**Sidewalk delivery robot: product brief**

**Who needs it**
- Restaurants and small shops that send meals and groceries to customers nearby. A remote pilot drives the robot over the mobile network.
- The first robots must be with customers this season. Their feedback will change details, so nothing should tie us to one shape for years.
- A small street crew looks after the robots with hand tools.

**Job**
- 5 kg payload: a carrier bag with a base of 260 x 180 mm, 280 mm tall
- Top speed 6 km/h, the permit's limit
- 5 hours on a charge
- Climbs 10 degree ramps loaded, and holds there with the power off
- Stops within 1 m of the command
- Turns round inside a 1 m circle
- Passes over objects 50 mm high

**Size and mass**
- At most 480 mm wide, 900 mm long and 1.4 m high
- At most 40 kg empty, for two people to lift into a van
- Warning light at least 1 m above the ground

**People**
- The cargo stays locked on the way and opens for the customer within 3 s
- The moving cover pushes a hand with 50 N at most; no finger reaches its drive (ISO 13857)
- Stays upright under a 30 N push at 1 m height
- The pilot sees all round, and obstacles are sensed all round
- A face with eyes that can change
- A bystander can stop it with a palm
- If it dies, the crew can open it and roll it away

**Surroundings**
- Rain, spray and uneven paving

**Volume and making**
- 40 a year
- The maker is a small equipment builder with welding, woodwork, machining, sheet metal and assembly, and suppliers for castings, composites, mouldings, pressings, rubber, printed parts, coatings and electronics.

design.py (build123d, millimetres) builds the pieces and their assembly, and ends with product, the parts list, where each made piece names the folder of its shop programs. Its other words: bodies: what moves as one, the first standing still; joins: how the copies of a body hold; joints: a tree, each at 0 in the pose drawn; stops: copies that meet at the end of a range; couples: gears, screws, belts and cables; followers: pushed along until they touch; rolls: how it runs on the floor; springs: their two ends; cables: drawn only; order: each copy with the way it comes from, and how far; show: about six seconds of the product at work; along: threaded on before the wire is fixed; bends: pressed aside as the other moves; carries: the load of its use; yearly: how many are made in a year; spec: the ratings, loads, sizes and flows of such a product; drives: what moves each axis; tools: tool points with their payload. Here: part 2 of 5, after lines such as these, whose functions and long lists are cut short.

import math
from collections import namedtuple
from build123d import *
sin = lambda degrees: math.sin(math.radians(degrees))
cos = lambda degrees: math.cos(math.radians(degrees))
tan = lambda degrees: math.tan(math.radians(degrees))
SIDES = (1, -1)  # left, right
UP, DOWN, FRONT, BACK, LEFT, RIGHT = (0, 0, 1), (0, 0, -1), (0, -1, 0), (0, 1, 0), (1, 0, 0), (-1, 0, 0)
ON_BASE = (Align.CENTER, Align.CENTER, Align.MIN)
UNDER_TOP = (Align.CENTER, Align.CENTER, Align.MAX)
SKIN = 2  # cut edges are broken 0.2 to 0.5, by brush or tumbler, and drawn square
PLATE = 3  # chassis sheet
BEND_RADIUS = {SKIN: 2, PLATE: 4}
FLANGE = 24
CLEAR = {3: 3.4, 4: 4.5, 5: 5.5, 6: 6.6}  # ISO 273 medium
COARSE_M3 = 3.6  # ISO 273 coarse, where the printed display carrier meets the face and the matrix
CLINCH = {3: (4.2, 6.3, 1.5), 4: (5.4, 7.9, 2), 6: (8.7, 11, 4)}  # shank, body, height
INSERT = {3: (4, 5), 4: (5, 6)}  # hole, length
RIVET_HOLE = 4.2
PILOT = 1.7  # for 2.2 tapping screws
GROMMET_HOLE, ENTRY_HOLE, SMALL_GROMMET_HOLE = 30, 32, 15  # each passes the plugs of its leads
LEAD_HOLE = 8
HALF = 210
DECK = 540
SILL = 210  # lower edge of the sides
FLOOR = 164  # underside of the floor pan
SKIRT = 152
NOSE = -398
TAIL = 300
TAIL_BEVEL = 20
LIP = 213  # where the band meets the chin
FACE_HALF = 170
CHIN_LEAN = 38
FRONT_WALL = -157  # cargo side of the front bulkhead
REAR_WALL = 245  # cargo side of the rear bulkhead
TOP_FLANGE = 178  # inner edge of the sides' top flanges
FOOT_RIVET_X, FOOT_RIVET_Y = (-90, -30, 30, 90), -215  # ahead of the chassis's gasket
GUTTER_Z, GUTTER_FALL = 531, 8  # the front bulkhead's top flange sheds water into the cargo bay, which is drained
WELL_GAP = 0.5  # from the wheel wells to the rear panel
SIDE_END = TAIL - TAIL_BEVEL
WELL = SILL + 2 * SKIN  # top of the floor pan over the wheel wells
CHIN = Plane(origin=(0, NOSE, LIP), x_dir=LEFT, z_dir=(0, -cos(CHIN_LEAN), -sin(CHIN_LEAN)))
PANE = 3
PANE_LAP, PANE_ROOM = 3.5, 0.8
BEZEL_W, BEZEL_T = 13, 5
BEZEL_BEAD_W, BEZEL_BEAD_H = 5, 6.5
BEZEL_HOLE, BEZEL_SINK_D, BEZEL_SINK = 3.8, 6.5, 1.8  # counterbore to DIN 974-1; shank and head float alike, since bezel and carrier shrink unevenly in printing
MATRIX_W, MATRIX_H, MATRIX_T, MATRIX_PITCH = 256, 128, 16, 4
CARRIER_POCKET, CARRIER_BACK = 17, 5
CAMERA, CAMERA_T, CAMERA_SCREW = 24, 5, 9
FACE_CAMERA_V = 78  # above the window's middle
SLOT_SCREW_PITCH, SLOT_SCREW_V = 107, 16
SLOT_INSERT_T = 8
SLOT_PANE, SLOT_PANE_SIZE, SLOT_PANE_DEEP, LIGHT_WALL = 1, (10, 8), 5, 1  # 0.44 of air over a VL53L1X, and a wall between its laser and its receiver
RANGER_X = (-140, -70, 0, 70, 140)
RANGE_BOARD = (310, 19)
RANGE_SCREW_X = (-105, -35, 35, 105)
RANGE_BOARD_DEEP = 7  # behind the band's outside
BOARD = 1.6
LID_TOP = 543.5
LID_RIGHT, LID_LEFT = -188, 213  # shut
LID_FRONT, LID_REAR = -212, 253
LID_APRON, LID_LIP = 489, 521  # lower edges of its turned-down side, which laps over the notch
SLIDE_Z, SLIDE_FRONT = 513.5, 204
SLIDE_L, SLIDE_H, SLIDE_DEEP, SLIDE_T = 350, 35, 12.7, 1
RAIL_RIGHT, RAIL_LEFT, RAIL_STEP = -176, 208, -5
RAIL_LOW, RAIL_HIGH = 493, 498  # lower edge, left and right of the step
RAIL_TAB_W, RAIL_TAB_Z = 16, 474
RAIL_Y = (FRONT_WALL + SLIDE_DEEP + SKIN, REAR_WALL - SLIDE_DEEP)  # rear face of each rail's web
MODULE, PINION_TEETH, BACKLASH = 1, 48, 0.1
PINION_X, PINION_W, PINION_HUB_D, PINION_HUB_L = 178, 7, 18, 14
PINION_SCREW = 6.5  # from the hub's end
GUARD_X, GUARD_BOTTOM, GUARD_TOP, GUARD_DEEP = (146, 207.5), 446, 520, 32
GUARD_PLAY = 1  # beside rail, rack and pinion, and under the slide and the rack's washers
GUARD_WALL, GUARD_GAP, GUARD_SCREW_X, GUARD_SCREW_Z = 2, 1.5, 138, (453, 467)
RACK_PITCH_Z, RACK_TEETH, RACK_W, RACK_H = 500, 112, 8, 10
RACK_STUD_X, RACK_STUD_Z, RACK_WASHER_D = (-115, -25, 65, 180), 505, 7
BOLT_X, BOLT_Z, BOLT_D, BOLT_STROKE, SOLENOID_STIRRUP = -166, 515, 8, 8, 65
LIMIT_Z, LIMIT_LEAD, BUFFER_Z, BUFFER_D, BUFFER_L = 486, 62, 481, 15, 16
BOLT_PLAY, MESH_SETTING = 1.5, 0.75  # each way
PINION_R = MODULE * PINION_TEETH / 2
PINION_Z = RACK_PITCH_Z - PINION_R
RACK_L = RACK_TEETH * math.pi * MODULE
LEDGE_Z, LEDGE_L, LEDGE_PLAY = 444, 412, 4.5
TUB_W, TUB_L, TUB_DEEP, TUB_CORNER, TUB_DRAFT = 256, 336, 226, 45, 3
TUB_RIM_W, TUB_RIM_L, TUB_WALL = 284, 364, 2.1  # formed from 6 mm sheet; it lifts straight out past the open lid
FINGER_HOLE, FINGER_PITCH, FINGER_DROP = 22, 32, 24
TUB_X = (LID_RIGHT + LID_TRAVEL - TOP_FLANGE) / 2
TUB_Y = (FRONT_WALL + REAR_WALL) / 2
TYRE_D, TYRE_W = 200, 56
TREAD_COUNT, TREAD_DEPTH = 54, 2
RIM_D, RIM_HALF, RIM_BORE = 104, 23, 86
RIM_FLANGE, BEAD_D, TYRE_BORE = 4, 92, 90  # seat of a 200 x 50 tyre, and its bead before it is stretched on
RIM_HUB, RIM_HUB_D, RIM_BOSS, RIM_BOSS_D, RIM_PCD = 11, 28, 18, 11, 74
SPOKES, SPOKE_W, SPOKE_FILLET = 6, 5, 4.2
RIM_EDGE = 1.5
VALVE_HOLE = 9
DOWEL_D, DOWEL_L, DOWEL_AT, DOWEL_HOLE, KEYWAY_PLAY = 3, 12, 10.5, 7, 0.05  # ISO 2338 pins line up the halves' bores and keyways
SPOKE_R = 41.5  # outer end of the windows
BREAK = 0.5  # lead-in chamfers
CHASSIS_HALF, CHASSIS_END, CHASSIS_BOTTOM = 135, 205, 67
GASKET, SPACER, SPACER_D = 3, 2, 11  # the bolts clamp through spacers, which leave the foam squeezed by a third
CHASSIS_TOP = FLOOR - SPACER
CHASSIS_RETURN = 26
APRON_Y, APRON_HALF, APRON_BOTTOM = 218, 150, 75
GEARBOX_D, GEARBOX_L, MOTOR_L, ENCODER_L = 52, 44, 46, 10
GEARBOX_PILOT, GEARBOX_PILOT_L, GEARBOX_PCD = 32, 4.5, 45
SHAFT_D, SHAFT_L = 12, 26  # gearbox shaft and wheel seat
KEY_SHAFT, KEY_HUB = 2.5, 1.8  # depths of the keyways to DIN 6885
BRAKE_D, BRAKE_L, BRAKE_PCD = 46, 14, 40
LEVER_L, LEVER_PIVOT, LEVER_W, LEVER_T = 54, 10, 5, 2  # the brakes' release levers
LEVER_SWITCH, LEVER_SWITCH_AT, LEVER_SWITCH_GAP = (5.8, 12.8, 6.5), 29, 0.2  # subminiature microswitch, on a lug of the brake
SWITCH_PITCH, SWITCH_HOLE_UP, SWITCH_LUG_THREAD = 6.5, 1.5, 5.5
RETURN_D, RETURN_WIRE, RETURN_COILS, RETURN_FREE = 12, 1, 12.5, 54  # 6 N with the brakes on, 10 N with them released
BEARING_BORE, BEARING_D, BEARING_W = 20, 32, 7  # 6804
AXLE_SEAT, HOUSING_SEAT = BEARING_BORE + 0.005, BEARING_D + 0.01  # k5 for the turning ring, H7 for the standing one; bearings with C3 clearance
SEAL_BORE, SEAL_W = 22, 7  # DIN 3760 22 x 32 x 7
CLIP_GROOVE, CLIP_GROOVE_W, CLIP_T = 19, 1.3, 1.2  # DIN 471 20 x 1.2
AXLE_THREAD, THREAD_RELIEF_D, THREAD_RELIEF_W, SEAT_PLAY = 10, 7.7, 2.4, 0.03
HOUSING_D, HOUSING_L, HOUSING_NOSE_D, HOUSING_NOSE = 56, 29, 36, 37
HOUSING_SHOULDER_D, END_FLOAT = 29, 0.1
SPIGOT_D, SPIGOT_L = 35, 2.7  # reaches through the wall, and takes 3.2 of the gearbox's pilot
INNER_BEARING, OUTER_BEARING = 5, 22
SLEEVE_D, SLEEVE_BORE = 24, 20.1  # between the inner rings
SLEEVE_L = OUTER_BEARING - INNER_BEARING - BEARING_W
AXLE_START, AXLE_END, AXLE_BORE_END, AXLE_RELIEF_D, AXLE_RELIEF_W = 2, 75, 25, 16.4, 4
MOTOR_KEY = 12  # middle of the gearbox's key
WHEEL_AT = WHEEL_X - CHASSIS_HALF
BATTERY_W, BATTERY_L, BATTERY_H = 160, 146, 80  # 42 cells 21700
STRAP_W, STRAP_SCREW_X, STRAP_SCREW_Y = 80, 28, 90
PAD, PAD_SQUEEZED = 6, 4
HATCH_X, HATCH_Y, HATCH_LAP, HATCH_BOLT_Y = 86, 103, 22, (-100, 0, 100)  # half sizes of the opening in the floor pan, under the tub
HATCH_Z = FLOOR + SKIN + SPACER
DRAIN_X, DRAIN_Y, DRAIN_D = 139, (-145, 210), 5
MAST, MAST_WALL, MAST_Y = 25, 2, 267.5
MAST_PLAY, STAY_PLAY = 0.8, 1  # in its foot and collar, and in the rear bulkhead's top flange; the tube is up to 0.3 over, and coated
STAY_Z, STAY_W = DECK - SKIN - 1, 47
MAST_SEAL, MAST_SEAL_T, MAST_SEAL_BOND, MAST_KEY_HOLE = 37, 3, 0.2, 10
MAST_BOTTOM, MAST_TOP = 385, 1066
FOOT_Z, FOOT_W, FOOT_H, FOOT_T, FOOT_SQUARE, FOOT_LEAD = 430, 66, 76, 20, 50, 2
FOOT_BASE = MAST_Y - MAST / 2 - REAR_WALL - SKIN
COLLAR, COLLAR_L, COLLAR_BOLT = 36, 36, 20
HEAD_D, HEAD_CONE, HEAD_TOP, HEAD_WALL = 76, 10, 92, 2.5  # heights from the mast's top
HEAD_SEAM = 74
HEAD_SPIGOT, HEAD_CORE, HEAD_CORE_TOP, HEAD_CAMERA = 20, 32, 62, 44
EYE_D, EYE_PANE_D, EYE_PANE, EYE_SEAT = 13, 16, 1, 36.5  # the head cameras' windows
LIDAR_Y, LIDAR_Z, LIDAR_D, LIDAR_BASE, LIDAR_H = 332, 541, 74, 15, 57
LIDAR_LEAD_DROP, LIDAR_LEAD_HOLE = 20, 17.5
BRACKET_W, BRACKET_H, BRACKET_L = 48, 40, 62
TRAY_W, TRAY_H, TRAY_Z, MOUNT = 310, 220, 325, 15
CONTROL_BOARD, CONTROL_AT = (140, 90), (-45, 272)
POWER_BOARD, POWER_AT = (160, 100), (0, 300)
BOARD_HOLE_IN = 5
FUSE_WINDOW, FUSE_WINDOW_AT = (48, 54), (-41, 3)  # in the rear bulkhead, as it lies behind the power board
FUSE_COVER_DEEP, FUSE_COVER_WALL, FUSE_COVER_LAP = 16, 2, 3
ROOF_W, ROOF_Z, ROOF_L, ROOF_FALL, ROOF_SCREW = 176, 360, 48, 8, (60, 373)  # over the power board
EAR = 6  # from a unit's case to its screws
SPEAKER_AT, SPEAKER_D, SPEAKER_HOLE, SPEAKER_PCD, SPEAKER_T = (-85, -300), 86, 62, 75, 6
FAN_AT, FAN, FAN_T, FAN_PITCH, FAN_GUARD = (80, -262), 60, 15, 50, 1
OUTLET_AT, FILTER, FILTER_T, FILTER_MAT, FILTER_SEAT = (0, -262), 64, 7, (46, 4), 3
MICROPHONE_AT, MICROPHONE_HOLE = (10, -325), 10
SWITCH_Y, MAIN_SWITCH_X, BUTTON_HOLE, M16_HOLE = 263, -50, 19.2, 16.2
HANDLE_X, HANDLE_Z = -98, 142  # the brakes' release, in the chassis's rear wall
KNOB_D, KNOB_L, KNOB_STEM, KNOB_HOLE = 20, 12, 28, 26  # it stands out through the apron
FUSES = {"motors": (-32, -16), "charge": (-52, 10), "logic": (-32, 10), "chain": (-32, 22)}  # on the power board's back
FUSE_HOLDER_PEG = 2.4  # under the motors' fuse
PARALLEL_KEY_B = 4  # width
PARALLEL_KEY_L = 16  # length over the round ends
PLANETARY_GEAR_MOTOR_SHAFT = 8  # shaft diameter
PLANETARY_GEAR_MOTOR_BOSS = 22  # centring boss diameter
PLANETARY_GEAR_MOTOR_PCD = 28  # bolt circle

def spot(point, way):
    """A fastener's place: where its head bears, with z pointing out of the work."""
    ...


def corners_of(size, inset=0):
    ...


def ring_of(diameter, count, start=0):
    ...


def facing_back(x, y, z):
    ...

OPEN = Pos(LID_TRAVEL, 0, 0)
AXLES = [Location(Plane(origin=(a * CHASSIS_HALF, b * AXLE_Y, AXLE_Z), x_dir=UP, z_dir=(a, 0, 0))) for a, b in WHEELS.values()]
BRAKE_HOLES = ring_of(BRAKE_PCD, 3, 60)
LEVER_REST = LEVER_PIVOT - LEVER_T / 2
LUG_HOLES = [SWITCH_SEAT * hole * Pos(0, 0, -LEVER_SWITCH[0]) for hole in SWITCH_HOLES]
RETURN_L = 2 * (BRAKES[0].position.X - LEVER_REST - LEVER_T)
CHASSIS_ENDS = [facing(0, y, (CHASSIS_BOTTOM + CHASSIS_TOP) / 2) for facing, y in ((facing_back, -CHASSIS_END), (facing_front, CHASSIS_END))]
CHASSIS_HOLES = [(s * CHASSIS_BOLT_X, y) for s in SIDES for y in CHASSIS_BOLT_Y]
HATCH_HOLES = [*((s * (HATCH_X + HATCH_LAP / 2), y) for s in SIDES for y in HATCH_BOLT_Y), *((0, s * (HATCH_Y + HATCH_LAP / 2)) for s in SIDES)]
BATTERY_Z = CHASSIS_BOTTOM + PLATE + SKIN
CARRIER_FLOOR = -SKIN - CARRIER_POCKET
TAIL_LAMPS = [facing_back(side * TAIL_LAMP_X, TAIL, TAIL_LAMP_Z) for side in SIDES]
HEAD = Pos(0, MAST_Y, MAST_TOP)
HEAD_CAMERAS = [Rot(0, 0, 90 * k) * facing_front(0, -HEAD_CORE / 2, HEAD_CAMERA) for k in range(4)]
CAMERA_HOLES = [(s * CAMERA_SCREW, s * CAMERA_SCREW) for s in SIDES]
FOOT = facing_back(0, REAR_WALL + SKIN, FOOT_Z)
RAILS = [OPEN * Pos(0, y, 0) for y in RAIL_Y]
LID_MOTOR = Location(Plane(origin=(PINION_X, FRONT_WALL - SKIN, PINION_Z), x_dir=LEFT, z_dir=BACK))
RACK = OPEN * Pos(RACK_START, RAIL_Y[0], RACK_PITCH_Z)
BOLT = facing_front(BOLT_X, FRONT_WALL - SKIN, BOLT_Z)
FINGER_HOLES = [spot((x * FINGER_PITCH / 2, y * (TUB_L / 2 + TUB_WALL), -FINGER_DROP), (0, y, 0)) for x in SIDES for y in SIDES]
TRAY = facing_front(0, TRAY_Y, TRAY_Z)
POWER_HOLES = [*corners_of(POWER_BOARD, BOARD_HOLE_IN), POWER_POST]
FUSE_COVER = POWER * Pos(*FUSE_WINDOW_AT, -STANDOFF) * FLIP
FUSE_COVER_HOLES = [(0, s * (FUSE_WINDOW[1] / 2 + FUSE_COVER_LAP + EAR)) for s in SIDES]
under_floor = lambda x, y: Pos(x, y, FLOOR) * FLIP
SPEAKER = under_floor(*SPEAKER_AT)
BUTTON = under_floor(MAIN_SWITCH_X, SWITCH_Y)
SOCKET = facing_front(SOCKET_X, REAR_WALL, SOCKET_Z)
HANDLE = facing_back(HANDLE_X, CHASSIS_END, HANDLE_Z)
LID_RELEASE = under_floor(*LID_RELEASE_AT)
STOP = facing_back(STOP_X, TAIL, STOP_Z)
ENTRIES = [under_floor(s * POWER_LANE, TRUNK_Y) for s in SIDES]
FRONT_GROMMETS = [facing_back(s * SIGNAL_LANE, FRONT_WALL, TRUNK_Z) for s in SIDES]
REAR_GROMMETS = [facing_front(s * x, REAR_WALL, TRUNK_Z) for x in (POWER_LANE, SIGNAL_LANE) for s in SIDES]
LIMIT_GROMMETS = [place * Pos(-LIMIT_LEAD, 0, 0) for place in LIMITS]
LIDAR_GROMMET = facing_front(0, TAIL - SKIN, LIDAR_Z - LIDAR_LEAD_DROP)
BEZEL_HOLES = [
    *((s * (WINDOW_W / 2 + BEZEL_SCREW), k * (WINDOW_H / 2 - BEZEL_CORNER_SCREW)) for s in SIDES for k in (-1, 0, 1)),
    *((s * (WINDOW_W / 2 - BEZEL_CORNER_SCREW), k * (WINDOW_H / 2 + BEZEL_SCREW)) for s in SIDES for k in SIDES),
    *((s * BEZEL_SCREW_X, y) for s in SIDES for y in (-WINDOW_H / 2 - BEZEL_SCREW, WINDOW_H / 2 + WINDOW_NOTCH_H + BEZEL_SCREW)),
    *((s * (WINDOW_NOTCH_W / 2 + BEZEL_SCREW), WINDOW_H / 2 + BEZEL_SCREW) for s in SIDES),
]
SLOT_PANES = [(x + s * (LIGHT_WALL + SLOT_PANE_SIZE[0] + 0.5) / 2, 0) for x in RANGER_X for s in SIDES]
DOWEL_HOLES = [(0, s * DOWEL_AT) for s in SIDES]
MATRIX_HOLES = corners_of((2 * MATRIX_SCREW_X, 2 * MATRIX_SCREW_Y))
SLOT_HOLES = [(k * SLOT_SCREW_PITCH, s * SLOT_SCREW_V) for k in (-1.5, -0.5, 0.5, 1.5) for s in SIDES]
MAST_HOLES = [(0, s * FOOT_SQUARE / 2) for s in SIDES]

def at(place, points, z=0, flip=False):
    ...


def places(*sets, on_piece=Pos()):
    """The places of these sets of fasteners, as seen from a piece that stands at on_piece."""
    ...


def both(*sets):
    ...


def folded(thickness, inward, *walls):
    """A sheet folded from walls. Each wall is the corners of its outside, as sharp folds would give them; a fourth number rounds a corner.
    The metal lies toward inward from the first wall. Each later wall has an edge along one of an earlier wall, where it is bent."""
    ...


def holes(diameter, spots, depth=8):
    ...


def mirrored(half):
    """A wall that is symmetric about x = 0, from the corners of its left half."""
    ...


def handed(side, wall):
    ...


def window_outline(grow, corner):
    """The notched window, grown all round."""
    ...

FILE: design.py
def make_rear_panel():
    """A cover, which laps over the sides and lifts off to the rear."""
    edge, top, bottom = HALF - TAIL_BEVEL, DECK - SKIN - 0.5, FLOOR - SKIN
    back = mirrored([(SKIRT, TAIL, bottom), (SKIRT, TAIL, SILL), (edge, TAIL, SILL), (edge, TAIL, DECK)])
    bevel = [(edge, TAIL, SILL), (HALF, SIDE_END, SILL, 2), (HALF, SIDE_END, top, 2), (edge, TAIL, top)]
    mast = MAST_SEAL / 2 + 0.3
    deck = mirrored([(edge, TAIL, DECK), (HALF, SIDE_END, DECK, 4), (HALF, REAR_WALL, DECK, 2), (mast, REAR_WALL, DECK, 2), (mast, MAST_Y + mast, DECK)])
    foot = mirrored([(SKIRT - 4, TAIL, bottom), (SKIRT - 4, TAIL - FLANGE, bottom, 3)])
    with BuildPart() as panel:
        add(folded(SKIN, FRONT, back, deck, foot, *[handed(s, bevel) for s in SIDES]))
        holes(CLEAR[4], places(*both("rear deck", "bevel"), "tail"), 5)
        holes(CLINCH[4][0], places("lidar bracket"))
        holes(CLINCH[3][0], places("tail lamps"), 12)
        holes(LEAD_HOLE, TAIL_LAMPS)
        holes(SMALL_GROMMET_HOLE, [LIDAR_GROMMET])
        holes(M16_HOLE, [STOP])
    return panel.part


def make_floor_pan():
    """The battery lifts out through the opening under the tub."""
    front, rear, rim = NOSE + (LIP - FLOOR) * tan(CHIN_LEAN) + SKIN / cos(CHIN_LEAN), TAIL - 4.5, HALF - 6
    end, bevel = TAIL - SKIN - WELL_GAP, TAIL + HALF - TAIL_BEVEL - (SKIN + WELL_GAP) / cos(45)  # x + y along the tail's bevel
    floor = mirrored([(SKIRT, front, FLOOR), (SKIRT, rear, FLOOR)])
    lip = mirrored([(SKIRT - 5, front, FLOOR), (*CHIN.from_local_coords((SKIRT - 5, -20, -SKIN)), 3)])
    skirt = [(SKIRT, front + 1, FLOOR), (SKIRT, NOSE + 9, WELL - SKIN), (SKIRT, end, WELL - SKIN), (SKIRT, end, FLOOR)]
    well = [(x, y, WELL - SKIN) for x, y in ((SKIRT, NOSE + 9), (FACE_HALF - 4, NOSE + 9), (rim, NOSE + 63), (rim, bevel - rim), (bevel - end, end), (SKIRT, end))]
    with BuildPart() as pan:
        add(folded(SKIN, UP, floor, lip, *[handed(s, wall) for s in SIDES for wall in (skirt, well)]))
        with BuildSketch(Plane.XY.offset(FLOOR)):
            RectangleRounded(2 * HATCH_X, 2 * HATCH_Y, 5)
            with Locations(*[(s * DRAIN_X, y) for s in SIDES for y in DRAIN_Y]):
                Circle(DRAIN_D / 2)  # drains beside the chassis
            with Locations(FAN_AT, OUTLET_AT):
                with GridLocations(0, 7, 1, 6):
                    SlotOverall(38, 4)  # the nose's air inlet and outlet, each behind a filter
        extrude(amount=SKIN, mode=Mode.SUBTRACT)
        holes(SPEAKER_HOLE, [SPEAKER])
        holes(ENTRY_HOLE, ENTRIES)
        holes(MICROPHONE_HOLE, [under_floor(*MICROPHONE_AT)])
        holes(BUTTON_HOLE, [BUTTON])
        holes(M16_HOLE, [LID_RELEASE])
        holes(CLEAR[6], places("chassis"))
        holes(CLEAR[4], places("apron", "fan"))
        holes(CLINCH[6][0], places("hatch"))
        holes(CLINCH[4][0], places("chin", "tail", "outlet"), 6)
        holes(CLINCH[3][0], places("speaker"))
        holes(RIVET_HOLE, places(*both("sill"), "bulkhead foot"))
    return pan.part


def bulkhead_outline(y, half, top):
    """The left half of a bulkhead, which steps over the wheel well."""
    return [(SKIRT - 5, y, FLOOR + SKIN), (SKIRT - 5, y, WELL + 1), (half, y, WELL + 1), (half, y, top)]


def make_front_bulkhead():
    half, top, end = HALF - SKIN, GUTTER_Z, FRONT_WALL - FLANGE
    web = mirrored(bulkhead_outline(FRONT_WALL, half, top))
    side = [(half, FRONT_WALL, WELL + 6), (half, end, WELL + 6, 3), (half, end, top - 6, 3), (half, FRONT_WALL, top - 6)]
    gutter = mirrored([(half - 6, FRONT_WALL, top), (half - 6, end, top + FLANGE * tan(GUTTER_FALL), 3)])
    foot = mirrored([(SKIRT - 5, FRONT_WALL, FLOOR + SKIN), (SKIRT - 5, FOOT_RIVET_Y - 10, FLOOR + SKIN, 3)])
    with BuildPart() as bulkhead:
        add(folded(SKIN, FRONT, web, gutter, foot, *[handed(s, side) for s in SIDES]))
        holes(CLINCH[4][0], places(*both("side front"), "Front slide"), 5)
        holes(CLINCH[3][0], places("limits", "guard"), 12)
        holes(CLEAR[4], places("mounts"))
        with BuildSketch(Plane(LID_MOTOR)):
            Circle(PLANETARY_GEAR_MOTOR_BOSS / 2 + 0.15)  # centres the lid's motor
            with PolarLocations(0, 2, 45, 180):
                SlotCenterToCenter(PLANETARY_GEAR_MOTOR_PCD, CLEAR[3])  # its screws, too near for a web
        extrude(amount=SKIN, mode=Mode.SUBTRACT)
        holes(CLEAR[3], places("bolt"))
        holes(RIVET_HOLE, places("bulkhead foot", "Front ledge"), 5)
        holes(BOLT_D + 0.5, [BOLT])
        holes(SMALL_GROMMET_HOLE, LIMIT_GROMMETS)
        holes(GROMMET_HOLE, FRONT_GROMMETS)
    return bulkhead.part


def make_rear_bulkhead():
    """Its top flange stays the mast just under the deck."""
    half, top, end = HALF - SKIN, DECK - 12, REAR_WALL + FLANGE + 3
    stay = mirrored([(TOP_FLANGE - 2, REAR_WALL, STAY_Z), (TOP_FLANGE - 2, REAR_WALL + STAY_W, STAY_Z, 3)])
    web = mirrored([*bulkhead_outline(REAR_WALL, half, top + 2), (TOP_FLANGE - 2, REAR_WALL, top + 2), stay[0]])
    side = [(half, REAR_WALL, WELL + 6), (half, end, WELL + 6, 3), (half, end, top, 3), (half, REAR_WALL, top)]
    foot = mirrored([(SKIRT - 5, REAR_WALL, FLOOR + 2 * SKIN), (SKIRT - 5, REAR_WALL - FLANGE + 2, FLOOR + 2 * SKIN, 3)])
    web[0], web[-1] = foot[0], foot[-1]
    with BuildPart() as bulkhead:
        add(folded(SKIN, BACK, web, foot, stay, *[handed(s, side) for s in SIDES]))
        with BuildSketch(Plane.XY.offset(STAY_Z)):
            with Locations((0, MAST_Y)):
                RectangleRounded(MAST + STAY_PLAY, MAST + STAY_PLAY, MAST_WALL)
        extrude(amount=-SKIN, mode=Mode.SUBTRACT)
        with BuildSketch(Plane(FUSE_COVER)):
            RectangleRounded(*FUSE_WINDOW, 3)
        extrude(amount=-SKIN, mode=Mode.SUBTRACT)
        holes(CLINCH[4][0], places(*both("side rear"), "Rear slide", "apron"), 7)
        holes(CLINCH[4][0], places("buffers"), BUFFER_L + 4)
        holes(CLINCH[3][0], places("converters", "hub", "resistor", "fuse cover", "roof", "power board"), 14)
        holes(CLEAR[5], places("foot", "mast"), 16)
        holes(RIVET_HOLE, places("Rear ledge"))
        holes(GROMMET_HOLE, REAR_GROMMETS)
        holes(M16_HOLE, [SOCKET])
    return bulkhead.part


def make_drip_shield():
    """Leads what drips from the mast behind the power board, to the gap at the floor's rear edge."""
    y = REAR_WALL + SKIN
    back = mirrored([(ROOF_W / 2, y, ROOF_Z), (ROOF_W / 2, y, ROOF_Z + FLANGE - 4, 3)])
    roof = mirrored([(ROOF_W / 2, y, ROOF_Z), (ROOF_W / 2, y + ROOF_L, ROOF_Z - ROOF_L * tan(ROOF_FALL), 3)])
    with BuildPart() as shield:
        add(folded(SKIN, BACK, back, roof))
        holes(CLEAR[3], places("roof"))
    return shield.part


def make_rear_apron():
    """Guards the chassis's rear wall."""
    face = mirrored([(APRON_HALF, APRON_Y - SKIN, APRON_BOTTOM, 3), (APRON_HALF, APRON_Y - SKIN, FLOOR)])
    flange = mirrored([(APRON_HALF, APRON_Y - SKIN, FLOOR), (APRON_HALF, REAR_WALL - 2, FLOOR, 3)])
    with BuildPart() as apron:
        add(folded(SKIN, BACK, face, flange))
        holes(CLEAR[4], places("apron"))
        holes(KNOB_HOLE, [facing_back(HANDLE_X, APRON_Y, HANDLE_Z)])
    return apron.part


def make_lid():
    top = [(LID_RIGHT, LID_FRONT, LID_TOP, 3), (LID_LEFT, LID_FRONT, LID_TOP), (LID_LEFT, LID_REAR, LID_TOP), (LID_RIGHT, LID_REAR, LID_TOP, 3)]
    side = [(LID_LEFT, *c) for c in ((LID_FRONT, LID_TOP), (LID_FRONT, LID_LIP, 2), (FRONT_WALL - 1, LID_LIP, 2), (FRONT_WALL - 1, LID_APRON, 2), (LID_REAR, LID_APRON, 2), (LID_REAR, LID_TOP))]
    with BuildPart() as lid:
        add(folded(SKIN, DOWN, top, side))
        holes(4, places("Front lid studs", "Rear lid studs", on_piece=OPEN))
    return lid.part


def make_lid_rail():
    """Hangs the lid on a slide. The limit switches sense the tab at its right end, which meets the buffers."""
    top, tab = LID_TOP - SKIN, RAIL_RIGHT + RAIL_TAB_W
    edge = ((RAIL_RIGHT, top), (RAIL_RIGHT, RAIL_TAB_Z, 2), (tab, RAIL_TAB_Z, 2), (tab, RAIL_HIGH, 2), (RAIL_STEP, RAIL_HIGH), (RAIL_STEP, RAIL_LOW, 2), (RAIL_LEFT, RAIL_LOW, 2), (RAIL_LEFT, top))
    flange = [(RAIL_RIGHT, 0, top), (RAIL_RIGHT, -FLANGE, top, 3), (RAIL_LEFT, -FLANGE, top, 3), (RAIL_LEFT, 0, top)]
    with BuildPart() as rail:
        add(folded(SKIN, FRONT, [(c[0], 0, *c[1:]) for c in edge], flange))
        holes(CLEAR[4], places("Front lid studs", on_piece=RAILS[0]))
        holes(CLINCH[4][0], places("Front rail", on_piece=RAILS[0]))
        holes(3, places("rack", on_piece=RAILS[0]))
        with BuildSketch(Plane.XZ):
            with Locations((BOLT_X, BOLT_Z)):
                SlotOverall(BOLT_D + 2 * BOLT_PLAY + 2, BOLT_D + 2 * BOLT_PLAY, rotation=90)  # takes the lock's bolt
        extrude(amount=SKIN, mode=Mode.SUBTRACT)
    return rail.part


def make_tub_ledge():
    """A deck between the bulkheads, in which the tub hangs by its rim."""
    grow = TUB_WALL + LEDGE_PLAY
    deck = mirrored([(LEDGE_L / 2, y, LEDGE_Z) for y in (FRONT_WALL, REAR_WALL)])
    flanges = [mirrored([(LEDGE_L / 2, y, LEDGE_Z), (LEDGE_L / 2, y, LEDGE_Z - FLANGE, 3)]) for y in (FRONT_WALL, REAR_WALL)]
    with BuildPart() as ledge:
        add(folded(SKIN, DOWN, deck, *flanges))
        with BuildSketch(Plane.XY.offset(LEDGE_Z)):
            with Locations((TUB_X, TUB_Y)):
                RectangleRounded(TUB_W + 2 * grow, TUB_L + 2 * grow, TUB_CORNER + grow)
        extrude(amount=-SKIN, mode=Mode.SUBTRACT)
        holes(RIVET_HOLE, places("Front ledge", "Rear ledge"))
    return ledge.part


def make_chassis():
    """A channel between two welded ends."""
    x, y, low, top = CHASSIS_HALF, CHASSIS_END - PLATE, CHASSIS_BOTTOM, CHASSIS_TOP
    floor = mirrored([(x, -y, low), (x, y, low)])
    side = [(x, -y, low), (x, -y, top), (x, y, top), (x, y, low)]
    lip = [(x, -y, top), (x - CHASSIS_RETURN, -y, top), (x - CHASSIS_RETURN, y, top), (x, y, top)]
    with BuildPart() as chassis:
        add(folded(PLATE, UP, floor, *[handed(s, wall) for s in SIDES for wall in (side, lip)]))
        holes(SPIGOT_D + 0.5, AXLES, 4)
        holes(CLEAR[5], [place for axle in AXLES for place in at(axle, ring_of(GEARBOX_PCD, 4, 45))], 4)
        holes(CLINCH[6][0], places("chassis"), 9)
        holes(4, places("strap"))
    return chassis.part


def make_chassis_end():
    with BuildPart() as end:
        with BuildSketch():
            RectangleRounded(2 * CHASSIS_HALF, CHASSIS_TOP - CHASSIS_BOTTOM, BEND_RADIUS[PLATE] + PLATE)
        extrude(amount=PLATE)
        holes(CLEAR[4], places("Front driver", on_piece=CHASSIS_ENDS[0]))
    return end.part


def make_rear_chassis_end():
    """Carries the brakes' release, which is bedded on sealant."""
    with BuildPart() as end:
        add(make_chassis_end())
        holes(M16_HOLE, [CHASSIS_ENDS[1].inverse() * HANDLE])
    return end.part


def foam_frame(outside, inside, spacers):
    """A gasket of closed-cell EPDM foam, from half sizes."""
    with BuildPart() as gasket:
        with BuildSketch():
            RectangleRounded(2 * outside[0], 2 * outside[1], 5)
            RectangleRounded(2 * inside[0], 2 * inside[1], 5, mode=Mode.SUBTRACT)
            with Locations(*spacers):
                Circle(SPACER_D / 2 - 0.2, mode=Mode.SUBTRACT)  # grips a spacer
        extrude(amount=GASKET)
    return gasket.part


def make_chassis_gasket():
    return foam_frame((CHASSIS_HALF - 6, CHASSIS_END + 3), (CHASSIS_HALF - CHASSIS_RETURN, CHASSIS_END - 7), CHASSIS_HOLES)


def make_hatch_gasket():
    return foam_frame((HATCH_X + HATCH_LAP, HATCH_Y + HATCH_LAP), (HATCH_X, HATCH_Y), HATCH_HOLES)


def make_battery_tray():
    x, y, lip_y = BATTERY_W / 2 + SKIN + 2.5, STRAP_SCREW_Y + 9, BATTERY_L / 2 - 13
    floor = mirrored([(STRAP_W / 2, -y, 0, 3), (STRAP_W / 2, -lip_y, 0, 3), (x, -lip_y, 0), (x, lip_y, 0), (STRAP_W / 2, lip_y, 0, 3), (STRAP_W / 2, y, 0, 3)])
    lip = [(x, -lip_y, 0), (x, -lip_y, FLANGE, 3), (x, lip_y, FLANGE, 3), (x, lip_y, 0)]
    with BuildPart() as tray:
        add(folded(SKIN, UP, floor, *[handed(s, lip) for s in SIDES]))
        holes(CLEAR[4], places("strap", on_piece=Pos(0, 0, BATTERY_Z - SKIN)))
    return tray.part


def make_battery_strap():
    y, top, end = BATTERY_L / 2 + SKIN + 0.5, BATTERY_H + PAD_SQUEEZED + SKIN, STRAP_SCREW_Y + 9
    strip = lambda a, b: mirrored([(STRAP_W / 2, *a), (STRAP_W / 2, *b)])
    legs = [wall for e in SIDES for wall in (strip((e * y, top), (e * y, SKIN)), strip((e * y, SKIN), (e * end, SKIN, 3)))]
    with BuildPart() as strap:
        add(folded(SKIN, DOWN, strip((-y, top), (y, top)), *legs))
        holes(CLEAR[4], places("strap", on_piece=Pos(0, 0, BATTERY_Z)))
    return strap.part


def make_battery_pad():
    with BuildPart() as pad:
        with BuildSketch():
            RectangleRounded(STRAP_W - 10, BATTERY_L - 20, 5)
        extrude(amount=PAD)
    return pad.part


def make_battery_hatch():
    """Closes the floor pan over the battery."""
    with BuildPart() as hatch:
        with BuildSketch():
            RectangleRounded(2 * (HATCH_X + HATCH_LAP), 2 * (HATCH_Y + HATCH_LAP), 5)
        extrude(amount=SKIN)
        holes(CLEAR[6], places("hatch", on_piece=Pos(0, 0, HATCH_Z)))
    return hatch.part


def make_electronics_tray():
    x, y = TRAY_W / 2, TRAY_H / 2
    edge = [(x, -y, -SKIN), (x, -y, 14, 3), (x, y, 14, 3), (x, y, -SKIN)]
    with BuildPart() as tray:
        add(folded(SKIN, UP, mirrored([(x, -y, -SKIN), (x, y, -SKIN)]), *[handed(s, edge) for s in SIDES]))
        holes(CLEAR[4], places("tray", on_piece=TRAY))
        holes(CLINCH[3][0], places("units", "control board", on_piece=TRAY), 14)
    return tray.part

def make_lidar_bracket():
    x = BRACKET_W / 2
    shelf = mirrored([(x, 0, 0), (x, BRACKET_L, 0)])
    back = mirrored([(x - 3, 0, 0), (x - 3, 0, -BRACKET_H, 3)])
    gusset = [(x, 0.5, 0), (x, 0.5, -BRACKET_H, 2), (x, 10, -BRACKET_H), (x, BRACKET_L, -12, 2), (x, BRACKET_L, 0)]
    with BuildPart() as bracket:
        add(folded(SKIN, DOWN, shelf, back, *[handed(s, gusset) for s in SIDES]))
        holes(CLEAR[4], places("lidar bracket", on_piece=Pos(0, TAIL, LIDAR_Z)))
        holes(CLEAR[3], places("lidar", on_piece=Pos(0, TAIL, LIDAR_Z)))
        holes(LIDAR_LEAD_HOLE, [Pos(0, LIDAR_Y - TAIL, 0), spot((0, 0, -LIDAR_LEAD_DROP), BACK)], 4)
    return bracket.part


def make_mast_seal():
    """A rubber collar that fills the deck's slot, bonded with sealant to the mast and to the flange under it."""
    with BuildPart() as seal:
        with BuildSketch():
            with Locations((0, MAST_SEAL / 2)):
                RectangleRounded(MAST_SEAL, MAST_SEAL / 2 + MAST_Y - REAR_WALL, 1, align=(Align.CENTER, Align.MAX))
            RectangleRounded(MAST + MAST_SEAL_BOND, MAST + MAST_SEAL_BOND, MAST_WALL, mode=Mode.SUBTRACT)
        extrude(amount=MAST_SEAL_T)
    return seal.part


def make_slot_pane():
    with BuildPart() as pane:
        with BuildSketch():
            RectangleRounded(*SLOT_PANE_SIZE, 1)
        extrude(amount=SLOT_PANE)
    return pane.part


def make_camera_pane():
    with BuildPart() as pane:
        Cylinder(EYE_PANE_D / 2, EYE_PANE, align=ON_BASE)
    return pane.part

# ======== Turned, milled, formed and printed pieces


def turned(*profile):
    """A solid of revolution about z, from (radius, z) points."""
    with BuildPart() as part:
        with BuildSketch(Plane.XZ):
            Polygon(*profile, align=None)
        revolve(axis=Axis.Z)
    return part.part


def rims(part, *circles):
    """The round edges of a turned piece at these (diameter, z)."""
    return [e for e in part.edges().filter_by(GeomType.CIRCLE) if any(abs(2 * e.radius - d) < 0.01 and (e.arc_center - Vector(0, 0, z)).length < 0.01 for d, z in circles)]


def keyway(z):
    """The seat of a parallel key on the +x side of a 12 shaft, with its middle at z."""
    with BuildSketch(Plane(origin=(SHAFT_D / 2 - KEY_SHAFT, 0, z), x_dir=UP, z_dir=LEFT)) as seat:
        SlotOverall(PARALLEL_KEY_L, PARALLEL_KEY_B)
    return seat.sketch


def make_bearing_housing():
    """Bedded on flange sealant against the chassis's wall, at z = 0."""
    with BuildPart() as housing:
        Cylinder(HOUSING_D / 2, HOUSING_L, align=ON_BASE)
        Cylinder(HOUSING_NOSE_D / 2, HOUSING_NOSE, align=ON_BASE)
        Cylinder(SPIGOT_D / 2, SPIGOT_L, align=UNDER_TOP)
        Hole(HOUSING_SHOULDER_D / 2)
        Hole(HOUSING_SEAT / 2, INNER_BEARING + BEARING_W + END_FLOAT)  # for a 6804 and the gearbox's pilot
        with Locations((0, 0, HOUSING_NOSE)):
            Hole(HOUSING_SEAT / 2, HOUSING_NOSE - OUTER_BEARING)  # for a 6804 and the lip seal
        chamfer(rims(housing, (HOUSING_D, 0), (HOUSING_D, HOUSING_L), (HOUSING_NOSE_D, HOUSING_NOSE), (SPIGOT_D, -SPIGOT_L), (HOUSING_SEAT, -SPIGOT_L), (HOUSING_SEAT, HOUSING_NOSE)), BREAK)
        with PolarLocations(GEARBOX_PCD / 2, 4, 45):
            Hole(CLEAR[5] / 2)
    return housing.part


def make_bearing_sleeve():
    """The inner bearing is pressed home against it, so that no pressing force crosses the balls."""
    with BuildPart() as sleeve:
        Cylinder(SLEEVE_D / 2, SLEEVE_L, align=ON_BASE)
        Hole(SLEEVE_BORE / 2)
        chamfer(rims(sleeve, (SLEEVE_BORE, SLEEVE_L)), BREAK)
    return sleeve.part


def make_stub_axle():
    collar, seat, thread = OUTER_BEARING + BEARING_W, WHEEL_AT - RIM_HUB, WHEEL_AT + RIM_HUB - BREAK
    with BuildPart() as axle:
        for diameter, start, end in (
            (AXLE_SEAT, AXLE_START, INNER_BEARING - CLIP_GROOVE_W),
            (CLIP_GROOVE, INNER_BEARING - CLIP_GROOVE_W, INNER_BEARING),
            (AXLE_SEAT, INNER_BEARING, collar),  # ground, for two 6804
            (SEAL_BORE, collar, seat),
            (SHAFT_D - SEAT_PLAY, seat, thread),
            (THREAD_RELIEF_D, thread, thread + THREAD_RELIEF_W),
            (AXLE_THREAD, thread + THREAD_RELIEF_W, AXLE_END),
        ):
            with Locations((0, 0, start)):
                Cylinder(diameter / 2, end - start, align=ON_BASE)
        Hole(SHAFT_D / 2, AXLE_BORE_END - 1)  # H7 for the gearbox's shaft
        Hole(SHAFT_D / 2 - 0.5, AXLE_BORE_END + 1)
        with Locations((0, 0, AXLE_BORE_END)):
            Cylinder(AXLE_RELIEF_D / 2, AXLE_RELIEF_W, align=UNDER_TOP, mode=Mode.SUBTRACT)  # run-out of the keyway
        chamfer(rims(axle, (AXLE_SEAT, AXLE_START), (SHAFT_D, AXLE_START), (SEAL_BORE, collar), (SEAL_BORE, seat), (SHAFT_D - SEAT_PLAY, thread)), BREAK)
        chamfer(rims(axle, (AXLE_THREAD, AXLE_END)), 1)
        Box(SHAFT_D / 2 + KEY_HUB, PARALLEL_KEY_B, AXLE_BORE_END - 1, align=(Align.MIN, Align.CENTER, Align.MIN), mode=Mode.SUBTRACT)
        extrude(keyway(WHEEL_AT), amount=PARALLEL_KEY_B, mode=Mode.SUBTRACT)
    return axle.part


def spoke_window():
    """The opening between two spokes, about +x."""
    with BuildSketch() as window:
        Circle(SPOKE_R)
        Circle(RIM_HUB_D / 2, mode=Mode.SUBTRACT)
        Polygon((0, 0), (RIM_D, -RIM_D * tan(180 / SPOKES)), (RIM_D, RIM_D * tan(180 / SPOKES)), align=None, mode=Mode.INTERSECT)
        with PolarLocations(RIM_PCD / 2, SPOKES, 180 / SPOKES):
            Circle(RIM_BOSS_D / 2, mode=Mode.SUBTRACT)
            Rectangle(RIM_PCD, SPOKE_W, mode=Mode.SUBTRACT)
        fillet(window.vertices(), SPOKE_FILLET)
    return window.sketch


def make_rim_half():
    """Two go back to back in a tyre; z = 0 is the face where they meet."""
    with BuildPart() as rim:
        Cylinder(BEAD_D / 2, RIM_HALF, align=ON_BASE)
        with Locations((0, 0, RIM_HALF)):
            Cylinder(RIM_D / 2, RIM_FLANGE, align=UNDER_TOP)
            Hole(RIM_BORE / 2, RIM_HALF - RIM_BOSS)
            Hole((RIM_PCD - RIM_BOSS_D) / 2, RIM_HALF - RIM_HUB)
        Hole(SHAFT_D / 2)
        fillet(rims(rim, (RIM_D, RIM_HALF), (RIM_D, RIM_HALF - RIM_FLANGE)), RIM_EDGE)
        chamfer(rims(rim, (RIM_BORE, RIM_HALF), (BEAD_D, 0), (SHAFT_D, 0), (SHAFT_D, RIM_HUB)), BREAK)
        with BuildSketch():
            with PolarLocations(0, SPOKES):
                add(spoke_window())
        extrude(amount=RIM_HALF, mode=Mode.SUBTRACT)
        with PolarLocations(RIM_PCD / 2, SPOKES, 180 / SPOKES):
            Hole(CLEAR[4] / 2)
        Box(SHAFT_D / 2 + KEY_HUB, PARALLEL_KEY_B + KEYWAY_PLAY, RIM_HUB, align=(Align.MIN, Align.CENTER, Align.MIN), mode=Mode.SUBTRACT)  # DIN 6885 keyway, D10
        with Locations(*DOWEL_HOLES):
            Hole(DOWEL_D / 2, DOWEL_HOLE)  # H7
        with Locations((-RIM_BORE / 2, 0, 0)):
            Box(12, VALVE_HOLE, VALVE_HOLE / 2, align=ON_BASE, mode=Mode.SUBTRACT)  # half of the valve's hole
    return rim.part


def make_pinion():
    base, root, tip = PINION_R * cos(20), PINION_R - 1.25 * MODULE, PINION_R + MODULE
    involute = lambda r: math.degrees(math.sqrt((r / base) ** 2 - 1) - math.acos(base / r))
    flank = lambda r: math.degrees((math.pi * MODULE / 2 - BACKLASH) / 2 / PINION_R) + involute(PINION_R) - involute(r)
    point = lambda r, angle: (r * cos(angle), r * sin(angle))
    step = 360 / PINION_TEETH
    with BuildPart() as pinion:
        with BuildSketch(Plane.XY.offset(PINION_HUB_L)):
            with BuildLine():
                for middle in (k * step for k in range(PINION_TEETH)):
                    for s in SIDES:
                        ThreePointArc(*[point(r, middle + s * flank(r)) for r in (root, PINION_R, tip)])
                    CenterArc((0, 0), tip, middle - flank(tip), 2 * flank(tip))
                    CenterArc((0, 0), root, middle + flank(root), step - 2 * flank(root))
            make_face()
        extrude(amount=PINION_W)
        Cylinder(PINION_HUB_D / 2, PINION_HUB_L, align=ON_BASE)
        Hole(PLANETARY_GEAR_MOTOR_SHAFT / 2)
        chamfer(rims(pinion, (PINION_HUB_D, 0), (PLANETARY_GEAR_MOTOR_SHAFT, 0)), BREAK)
        holes(4, [spot((PINION_HUB_D / 2, 0, PINION_SCREW), LEFT)], PINION_HUB_D / 2)  # M4 set screw on the shaft's flat
    return pinion.part


def make_rack():
    """Teeth down, with the pitch line on z = 0. It is set on the pinion by the play round its studs, with the lid in place."""
    gap = lambda z: (math.pi * MODULE / 2 + BACKLASH) / 2 - z * tan(20)
    with BuildPart() as rack:
        with BuildSketch(Plane.XZ):
            with Locations((0, -MODULE)):
                Rectangle(RACK_L, RACK_H, align=(Align.MIN, Align.MIN))
            with Locations(*[(k * math.pi * MODULE, 0) for k in range(RACK_TEETH + 1)]):
                Polygon(*[(s * gap(z), z) for s, z in ((-1, -MODULE), (1, -MODULE), (1, 1.25 * MODULE), (-1, 1.25 * MODULE))], align=None, mode=Mode.SUBTRACT)
        extrude(amount=-RACK_W)
        holes(3 + 2 * MESH_SETTING, places("rack", on_piece=RACK), 2 * RACK_W)
    return rack.part


def make_pinion_guard():
    """Shuts the pinion and its mesh in on every side. Rail and rack run in two grooves, where no gap is wider than 4 (ISO 13857)."""
    left, right = GUARD_X
    inside, foot = FRONT_WALL + GUARD_DEEP - GUARD_WALL, 2 * GUARD_SCREW_X - left
    rail_front, rail_back, rack_back = RAIL_Y[0] - SKIN - GUARD_PLAY, RAIL_Y[0] + GUARD_PLAY, RAIL_Y[0] + RACK_W + GUARD_PLAY
    under_slide, under_washers = SLIDE_Z - SLIDE_H / 2 - GUARD_PLAY, RACK_STUD_Z - RACK_WASHER_D / 2 - GUARD_PLAY
    under_rail, under_rack = RAIL_LOW - GUARD_GAP, RACK_PITCH_Z - MODULE - GUARD_GAP
    with BuildPart() as guard:
        with BuildSketch(Plane.YZ.offset(left)):
            Polygon(
                (FRONT_WALL, GUARD_BOTTOM), (inside + GUARD_WALL, GUARD_BOTTOM), (inside + GUARD_WALL, GUARD_TOP), (inside, GUARD_TOP),
                (inside, under_washers), (rack_back, under_washers), (rack_back, under_rack), (rail_back, under_rack),
                (rail_back, under_rail), (rail_front, under_rail), (rail_front, under_slide), (FRONT_WALL, under_slide), align=None,
            )
        extrude(amount=right - left)
        with BuildSketch(Plane.XZ.offset(-FRONT_WALL)):
            with Locations((PINION_X, PINION_Z)):
                Circle(PINION_R + MODULE + GUARD_GAP)
        extrude(amount=FRONT_WALL - rack_back, mode=Mode.SUBTRACT)
        with Locations((foot, FRONT_WALL, GUARD_BOTTOM)):
            Box(left - foot, PLATE, sum(GUARD_SCREW_Z) - 2 * GUARD_BOTTOM, align=Align.MIN)
        holes(CLEAR[3], places("guard"))
    return guard.part


def make_fuse_cover():
    """Lies over the fuses, which reach through the rear bulkhead. They are changed through the lid, with the tub lifted out."""
    wide, high = (size + 2 * FUSE_COVER_LAP for size in FUSE_WINDOW)
    with BuildPart() as cover:
        with BuildSketch():
            RectangleRounded(wide, high, 3 + FUSE_COVER_LAP)
        extrude(amount=FUSE_COVER_DEEP)
        fillet(cover.edges().group_by(Axis.Z)[-1], FUSE_COVER_WALL)
        with BuildSketch():
            SlotCenterToCenter(high + 2 * EAR, 2 * EAR, rotation=90)
        extrude(amount=PLATE)
        with BuildSketch():
            RectangleRounded(wide - 2 * FUSE_COVER_WALL, high - 2 * FUSE_COVER_WALL, 3 + FUSE_COVER_LAP - FUSE_COVER_WALL)
        extrude(amount=FUSE_COVER_DEEP - FUSE_COVER_WALL, mode=Mode.SUBTRACT)
        holes(CLEAR[3], at(Pos(), FUSE_COVER_HOLES))
    return cover.part


def make_return_spring():
    """Lies round the release wire between an axle's two brake levers, and holds both on their stops."""
    with BuildPart() as spring:
        Cylinder(RETURN_D / 2, RETURN_L, align=ON_BASE)
        Hole(RETURN_D / 2 - RETURN_WIRE)
    return spring.part


def tub_form(wall):
    """The tub's room and the air over its rim, grown by wall; the rim's underside lies on z = 0."""
    with BuildPart() as form:
        with BuildSketch(Plane.XY.offset(TUB_WALL - wall)):
            grow = wall / cos(TUB_DRAFT) - wall * tan(TUB_DRAFT)
            RectangleRounded(TUB_W + 2 * grow, TUB_L + 2 * grow, TUB_CORNER + grow)
        with BuildSketch(Plane.XY.offset(TUB_WALL - TUB_DEEP - wall)):
            grow -= TUB_DEEP * tan(TUB_DRAFT)
            RectangleRounded(TUB_W + 2 * grow, TUB_L + 2 * grow, TUB_CORNER + grow)
        loft()
        fillet(form.edges().group_by(Axis.Z)[0], 24 + wall)
        with Locations((0, 0, TUB_WALL - wall)):
            Box(TUB_RIM_W + 20, TUB_RIM_L + 20, 20, align=ON_BASE)
        fillet(form.edges().filter_by(lambda e: abs(e.center().Z - TUB_WALL + wall) < 0.01 and abs(e.center().X) < TUB_RIM_W / 2 and abs(e.center().Y) < TUB_RIM_L / 2), 6 - wall)
    return form.part


def make_cargo_tub():
    with BuildPart() as tub:
        with BuildSketch(Plane.XY.offset(TUB_WALL + 1)):
            Rectangle(TUB_RIM_W, TUB_RIM_L)
        extrude(amount=-TUB_DEEP - 10)
        add(tub_form(TUB_WALL), mode=Mode.INTERSECT)
        add(tub_form(0), mode=Mode.SUBTRACT)
        holes(FINGER_HOLE, FINGER_HOLES)
    return tub.part


def make_window():
    with BuildPart() as window:
        extrude(window_outline(PANE_LAP, 6), amount=PANE)
    return window.part


def make_bezel():
    with BuildPart() as bezel:
        extrude(window_outline(BEZEL_W, 9), amount=BEZEL_T)
        fillet(bezel.edges().group_by(Axis.Z)[-1], 1.2)
        extrude(window_outline(BEZEL_BEAD_W, 10), amount=BEZEL_BEAD_H)
        extrude(window_outline(0, 5), amount=BEZEL_BEAD_H, mode=Mode.SUBTRACT)
        fillet(bezel.edges().group_by(Axis.Z)[-1], 1.2)
        extrude(window_outline(PANE_LAP + PANE_ROOM, 6), amount=PANE, mode=Mode.SUBTRACT)  # rebate for the pane
        holes(BEZEL_HOLE, at(Pos(), BEZEL_HOLES))
        holes(BEZEL_SINK_D, at(Pos(), BEZEL_HOLES, BEZEL_T), BEZEL_SINK)
    return bezel.part


def make_display_carrier():
    """Holds the matrix and the face camera behind the window; z = 0 is the outside of the face."""
    with BuildPart() as carrier:
        extrude(Pos(0, 0, -SKIN) * window_outline(BEZEL_W + 1, 9), amount=-CARRIER_POCKET - CARRIER_BACK)
        with BuildSketch(Plane.XY.offset(-SKIN)):
            Rectangle(MATRIX_W + 0.8, MATRIX_H + 0.8)
            with Locations((0, FACE_CAMERA_V)):
                Rectangle(CAMERA + 0.8, CAMERA + 0.8)
        extrude(amount=-CARRIER_POCKET, mode=Mode.SUBTRACT)
        with BuildSketch():
            with GridLocations(104, 0, 2, 1):
                RectangleRounded(92, MATRIX_H - 24, 8)  # air and plugs for the matrix
            with Locations((0, FACE_CAMERA_V)):
                Circle(LEAD_HOLE / 2)
        extrude(amount=CARRIER_FLOOR - CARRIER_BACK, mode=Mode.SUBTRACT)
        holes(INSERT[3][0], at(Pos(), BEZEL_HOLES, -SKIN), INSERT[3][1] + 2)
        holes(COARSE_M3, at(Pos(), MATRIX_HOLES, CARRIER_FLOOR))
        holes(PILOT, at(Pos(0, FACE_CAMERA_V, 0), CAMERA_HOLES, CARRIER_FLOOR))
    return carrier.part


def make_slot_insert():
    """Carries the range board, and a pane each for every laser and receiver; z = 0 is the outside of the band."""
    with BuildPart() as insert:
        with BuildSketch(Plane.XY.offset(-SKIN)):
            RectangleRounded(3 * SLOT_SCREW_PITCH + 11, 2 * SLOT_SCREW_V + 11, 4)
        extrude(amount=-SLOT_INSERT_T)
        with BuildSketch(Plane.XY.offset(-RANGE_BOARD_DEEP)):
            Rectangle(RANGE_BOARD[0] + 0.8, RANGE_BOARD[1] + 0.8)
        extrude(amount=-SLOT_INSERT_T, mode=Mode.SUBTRACT)
        with BuildSketch():
            with Locations(*[(x, 0) for x in RANGER_X]):
                RectangleRounded(2 * SLOT_PANE_SIZE[0] + 4, SLOT_PANE_SIZE[1] + 2, 2)
        extrude(amount=SLOT_PANE - SLOT_PANE_DEEP, mode=Mode.SUBTRACT)
        with BuildSketch():
            with Locations(*SLOT_PANES):
                RectangleRounded(SLOT_PANE_SIZE[0] + 0.5, SLOT_PANE_SIZE[1] + 0.5, 0.5)
        extrude(amount=-SLOT_PANE_DEEP, mode=Mode.SUBTRACT)
        with BuildSketch(Plane.XY.offset(-SLOT_PANE_DEEP)):
            with Locations(*[(x, 0) for x in RANGER_X]):
                Rectangle(18, 4.6)  # room for the sensor and the parts beside it
        extrude(amount=SLOT_PANE_DEEP - RANGE_BOARD_DEEP, mode=Mode.SUBTRACT)
        holes(INSERT[4][0], at(Pos(), SLOT_HOLES, -SKIN), SLOT_INSERT_T)
        holes(PILOT, [(x, 0, -RANGE_BOARD_DEEP) for x in RANGE_SCREW_X], 5.5)
    return insert.part


def make_mast():
    with BuildPart() as mast:
        with BuildSketch():
            RectangleRounded(MAST, MAST, MAST_WALL)
            Rectangle(MAST - 2 * MAST_WALL, MAST - 2 * MAST_WALL, mode=Mode.SUBTRACT)
        extrude(amount=MAST_TOP - MAST_BOTTOM)
        holes(CLEAR[5], places("mast", on_piece=Pos(0, MAST_Y, MAST_BOTTOM)), MAST_WALL + 1)
        holes(MAST_KEY_HOLE, at(Pos(0, -MAST_Y, -MAST_BOTTOM) * FOOT, MAST_HOLES, FOOT_BASE + MAST), MAST_WALL + 1)  # the screws go through these, and clamp the front wall
        holes(CLEAR[4], places("collar", on_piece=Pos(0, MAST_Y, MAST_BOTTOM)), COLLAR)
    return mast.part


def make_mast_foot():
    with BuildPart() as foot:
        Box(FOOT_W, FOOT_H, FOOT_T, align=ON_BASE)
        with Locations((0, 0, FOOT_BASE)):
            Box(MAST + MAST_PLAY, FOOT_H, FOOT_T, align=ON_BASE, mode=Mode.SUBTRACT)
        chamfer(foot.edges().filter_by(Axis.Z).filter_by(lambda e: abs(e.center().X) < MAST), FOOT_LEAD)
        with GridLocations(FOOT_SQUARE / 2, FOOT_SQUARE, 3, 2):
            Hole(5 / 2)  # M5
    return foot.part


def make_head_base():
    """Sits on the mast's top at z = 0. Its core carries four cameras and the antenna."""
    with BuildPart() as base:
        with BuildSketch():
            RectangleRounded(COLLAR, COLLAR, 6)
        extrude(amount=-COLLAR_L)
        add(turned((0, -10), (COLLAR / 2 - 1, -10), (HEAD_D / 2, 4), (HEAD_D / 2, HEAD_CONE), (0, HEAD_CONE)))
        with Locations((0, 0, HEAD_CONE)):
            Cylinder(HEAD_D / 2 - HEAD_WALL - 0.2, HEAD_SPIGOT - HEAD_CONE, align=ON_BASE)
            Box(HEAD_CORE, HEAD_CORE, HEAD_CORE_TOP - HEAD_CONE, align=ON_BASE)
        chamfer(rims(base, (HEAD_D - 2 * HEAD_WALL - 0.4, HEAD_SPIGOT)), 0.8)
        with BuildSketch():
            RectangleRounded(MAST + MAST_PLAY, MAST + MAST_PLAY, 1)
        extrude(amount=-COLLAR_L, mode=Mode.SUBTRACT)
        chamfer(base.faces().sort_by(Axis.Z)[0].inner_wires()[0].edges(), 0.8)
        Hole(MAST / 2 - MAST_WALL)
        holes(LEAD_HOLE, HEAD_CAMERAS, HEAD_CORE / 2 - 5)
        holes(PILOT, places("head cameras", on_piece=HEAD), CAMERA_T + 5.5)
        holes(PILOT, places("head cover", on_piece=HEAD))
        holes(CLEAR[4], places("collar", on_piece=HEAD), COLLAR + 1)
    return base.part


def make_head_cover():
    with BuildPart() as cover:
        with Locations((0, 0, HEAD_CONE)):
            Cylinder(HEAD_D / 2, HEAD_TOP - HEAD_CONE, align=ON_BASE)
        fillet(cover.edges().group_by(Axis.Z)[-1], 4)
        Cylinder(HEAD_D / 2 - HEAD_WALL, HEAD_TOP - HEAD_WALL, align=ON_BASE, mode=Mode.SUBTRACT)
        add(tube(HEAD_D, HEAD_D - 1.2, HEAD_SEAM, HEAD_SEAM + 1.5), mode=Mode.SUBTRACT)  # the seam under its cap
        with Locations(*[place * Pos(0, 0, (HEAD_D - HEAD_CORE) / 2) for place in HEAD_CAMERAS]):
            CounterBoreHole(EYE_D / 2, EYE_PANE_D / 2 + 0.4, HEAD_D / 2 - EYE_SEAT, 8)
        holes(CLEAR[3], places("beacon", on_piece=HEAD))
        holes(LEAD_HOLE, [(0, 0, HEAD_TOP)])
        with Locations(*[place * Pos(0, 0, 1) for place in places("head cover", on_piece=HEAD)]):
            CounterBoreHole(1.3, 2.5, 1, 5)
    return cover.part


def bare_board(size, screw_holes, diameter):
    with BuildPart() as board:
        with BuildSketch():
            Rectangle(*size)
            with Locations(*screw_holes):
                Circle(diameter / 2, mode=Mode.SUBTRACT)
        extrude(amount=BOARD)
    return board.part


def make_power_board():
    with BuildPart() as board:
        add(bare_board(POWER_BOARD, POWER_HOLES, 3.2))
        with Locations((*FUSES["motors"], BOARD)):
            Hole(FUSE_HOLDER_PEG / 2)
    return board.part


def make_control_board():
    return bare_board(CONTROL_BOARD, corners_of(CONTROL_BOARD, BOARD_HOLE_IN), 3.2)


def make_range_board():
    return bare_board(RANGE_BOARD, [(x, 0) for x in RANGE_SCREW_X], 2.7)


# ======== Bought units


def tube(outside, inside, start, end):
    return turned((inside / 2, start), (outside / 2, start), (outside / 2, end), (inside / 2, end))


def make_tyre():
    """200 x 50 pneumatic tyre with a staggered block tread."""
    shoulder, crown, bead = 22, TYRE_D / 2 - TREAD_DEPTH - 0.1, RIM_HALF - RIM_FLANGE
    centre = (crown - shoulder, TYRE_W / 2 - shoulder)
    rows = [(0, 0, 0)] + [(s * centre[1], s * lean, (k + 1) % 2) for k, lean in enumerate((5, 26, 47)) for s in SIDES]
    with BuildPart() as block:
        with BuildSketch():
            Polygon((3.6, -2.6), (3.6, 2.6), (0, 5), (-3.6, 2.6), (-3.6, -2.6), (0, -5), align=None)
        extrude(amount=TREAD_DEPTH + 1.5)
    with BuildPart() as tyre:
        with BuildSketch(Plane.XZ):
            with BuildLine() as half:
                Polyline((TYRE_BORE / 2, 0), (TYRE_BORE / 2, bead), (RIM_D / 2 + 0.3, bead))
                Line((crown, 0), (crown, centre[1]))
                tread = CenterArc(centre, shoulder, 0, 90)
                TangentArc(tread @ 1, (RIM_D / 2 + 0.3, bead), tangent=tread % 1)
                mirror(half.edges(), Plane.XZ)
            make_face()
            with Locations(((crown + BEAD_D / 2) / 2, 0)):
                Circle(21.5, mode=Mode.SUBTRACT)
        revolve(axis=Axis.Z)
        with Locations(*[Rot(0, 0, (k + odd / 2) * 360 / TREAD_COUNT) * Pos(centre[0], 0, z) * Rot(0, 90 - lean, 0) * Pos(0, 0, shoulder - 1.5) for k in range(TREAD_COUNT) for z, lean, odd in rows]):
            add(block.part)
        elbow, stem = (16 - BEAD_D / 2, 0, 0), VALVE_HOLE / 2 - 0.7
        with Locations(spot(elbow, RIGHT)):
            Cylinder(stem - 0.5, 17, align=ON_BASE)
        with Locations(Pos(*elbow) * Pos(0, 0, -stem)):
            Cylinder(stem, RIM_HALF, align=ON_BASE)  # the valve is bent outward, where a pump reaches it
    return tyre.part


def make_gearbox():
    with BuildPart() as gearbox:
        Cylinder(GEARBOX_D / 2, GEARBOX_L, align=UNDER_TOP)
        Cylinder(GEARBOX_PILOT / 2 - 0.02, GEARBOX_PILOT_L, align=ON_BASE)
        chamfer(rims(gearbox, (GEARBOX_D, 0), (GEARBOX_D, -GEARBOX_L), (GEARBOX_PILOT - 0.04, GEARBOX_PILOT_L)), BREAK)
        Hole(SHAFT_D / 2 + 0.02)
        add(tube(42, 0, 2 - GEARBOX_L, -12), mode=Mode.SUBTRACT)  # room of the two planetary stages
        holes(5, [(x, y, 0) for x, y in ring_of(GEARBOX_PCD, 4, 45)], 10)
    return gearbox.part


def make_gearbox_shaft():
    with BuildPart() as shaft:
        add(tube(SHAFT_D - 0.03, 0, -13, SHAFT_L))
        add(tube(40, 0, 4 - GEARBOX_L, -12.1))  # planet carriers
        chamfer(rims(shaft, (SHAFT_D - 0.03, SHAFT_L)), BREAK)
        extrude(keyway(PLATE + MOTOR_KEY), amount=PARALLEL_KEY_B, mode=Mode.SUBTRACT)
    return shaft.part


MOTOR_END = -GEARBOX_L - MOTOR_L
MOTOR_GLAND = spot((0, 0, MOTOR_END + 12), LEFT) * Pos(0, 0, GEARBOX_D / 2 + 2)


def make_motor_stator():
    with BuildPart() as stator:
        add(tube(GEARBOX_D, 6.1, MOTOR_END, -GEARBOX_L))
        chamfer(rims(stator, (GEARBOX_D, MOTOR_END), (GEARBOX_D, -GEARBOX_L)), BREAK)
        add(tube(27, 0, MOTOR_END + 5, -GEARBOX_L - 5), mode=Mode.SUBTRACT)
        with Locations(MOTOR_GLAND):
            Cylinder(5, 8, align=UNDER_TOP)
    return stator.part


def make_motor_rotor():
    end = MOTOR_END - ENCODER_L
    with BuildPart() as rotor:
        add(tube(6, 0, end - 8, 3.5 - GEARBOX_L))
        add(tube(26, 0, MOTOR_END + 5.1, -GEARBOX_L - 5.1))
        add(tube(22, 0, end + 4, end + 7))  # the encoder's magnet wheel
        with Locations((0, -3, end - 4)):
            Box(2, 1.8, 7)  # key for a brake's hub
    return rotor.part


def make_motor_encoder():
    end = MOTOR_END - ENCODER_L
    with BuildPart() as encoder:
        add(tube(GEARBOX_D - 2, 9, end, MOTOR_END))
        add(tube(26, 0, end + 2.5, MOTOR_END), mode=Mode.SUBTRACT)
        holes(3, [(x, y, end) for x, y in BRAKE_HOLES], 7)
    return encoder.part


def make_brake_body():
    with BuildPart() as body:
        add(tube(BRAKE_D, 11.5, 4, BRAKE_L))
        chamfer(rims(body, (BRAKE_D, BRAKE_L)), BREAK)
        add(tube(BRAKE_D, BRAKE_D - 1, 6.5, 6.8), mode=Mode.SUBTRACT)  # air gap behind the armature
        with Locations(*BRAKE_HOLES):
            Cylinder(2.5, 5, align=ON_BASE)
            Hole(1.6)
        holes(3.06, [spot((0, s * BRAKE_D / 2, LEVER_PIVOT), (0, s, 0)) for s in SIDES], 3.1)
        with Locations((LEVER_SWITCH_AT, 0, 1.5)):
            Box(LEVER_SWITCH_AT - BRAKE_D / 2 + 1, LEVER_SWITCH[1], 5, align=(Align.MAX, Align.CENTER, Align.MIN))  # carries the switch
            Box(2, LEVER_SWITCH[1], LEVER_REST - 1.5, align=(Align.MAX, Align.CENTER, Align.MIN))  # the lever's stop
        holes(2, LUG_HOLES, SWITCH_LUG_THREAD)
    return body.part
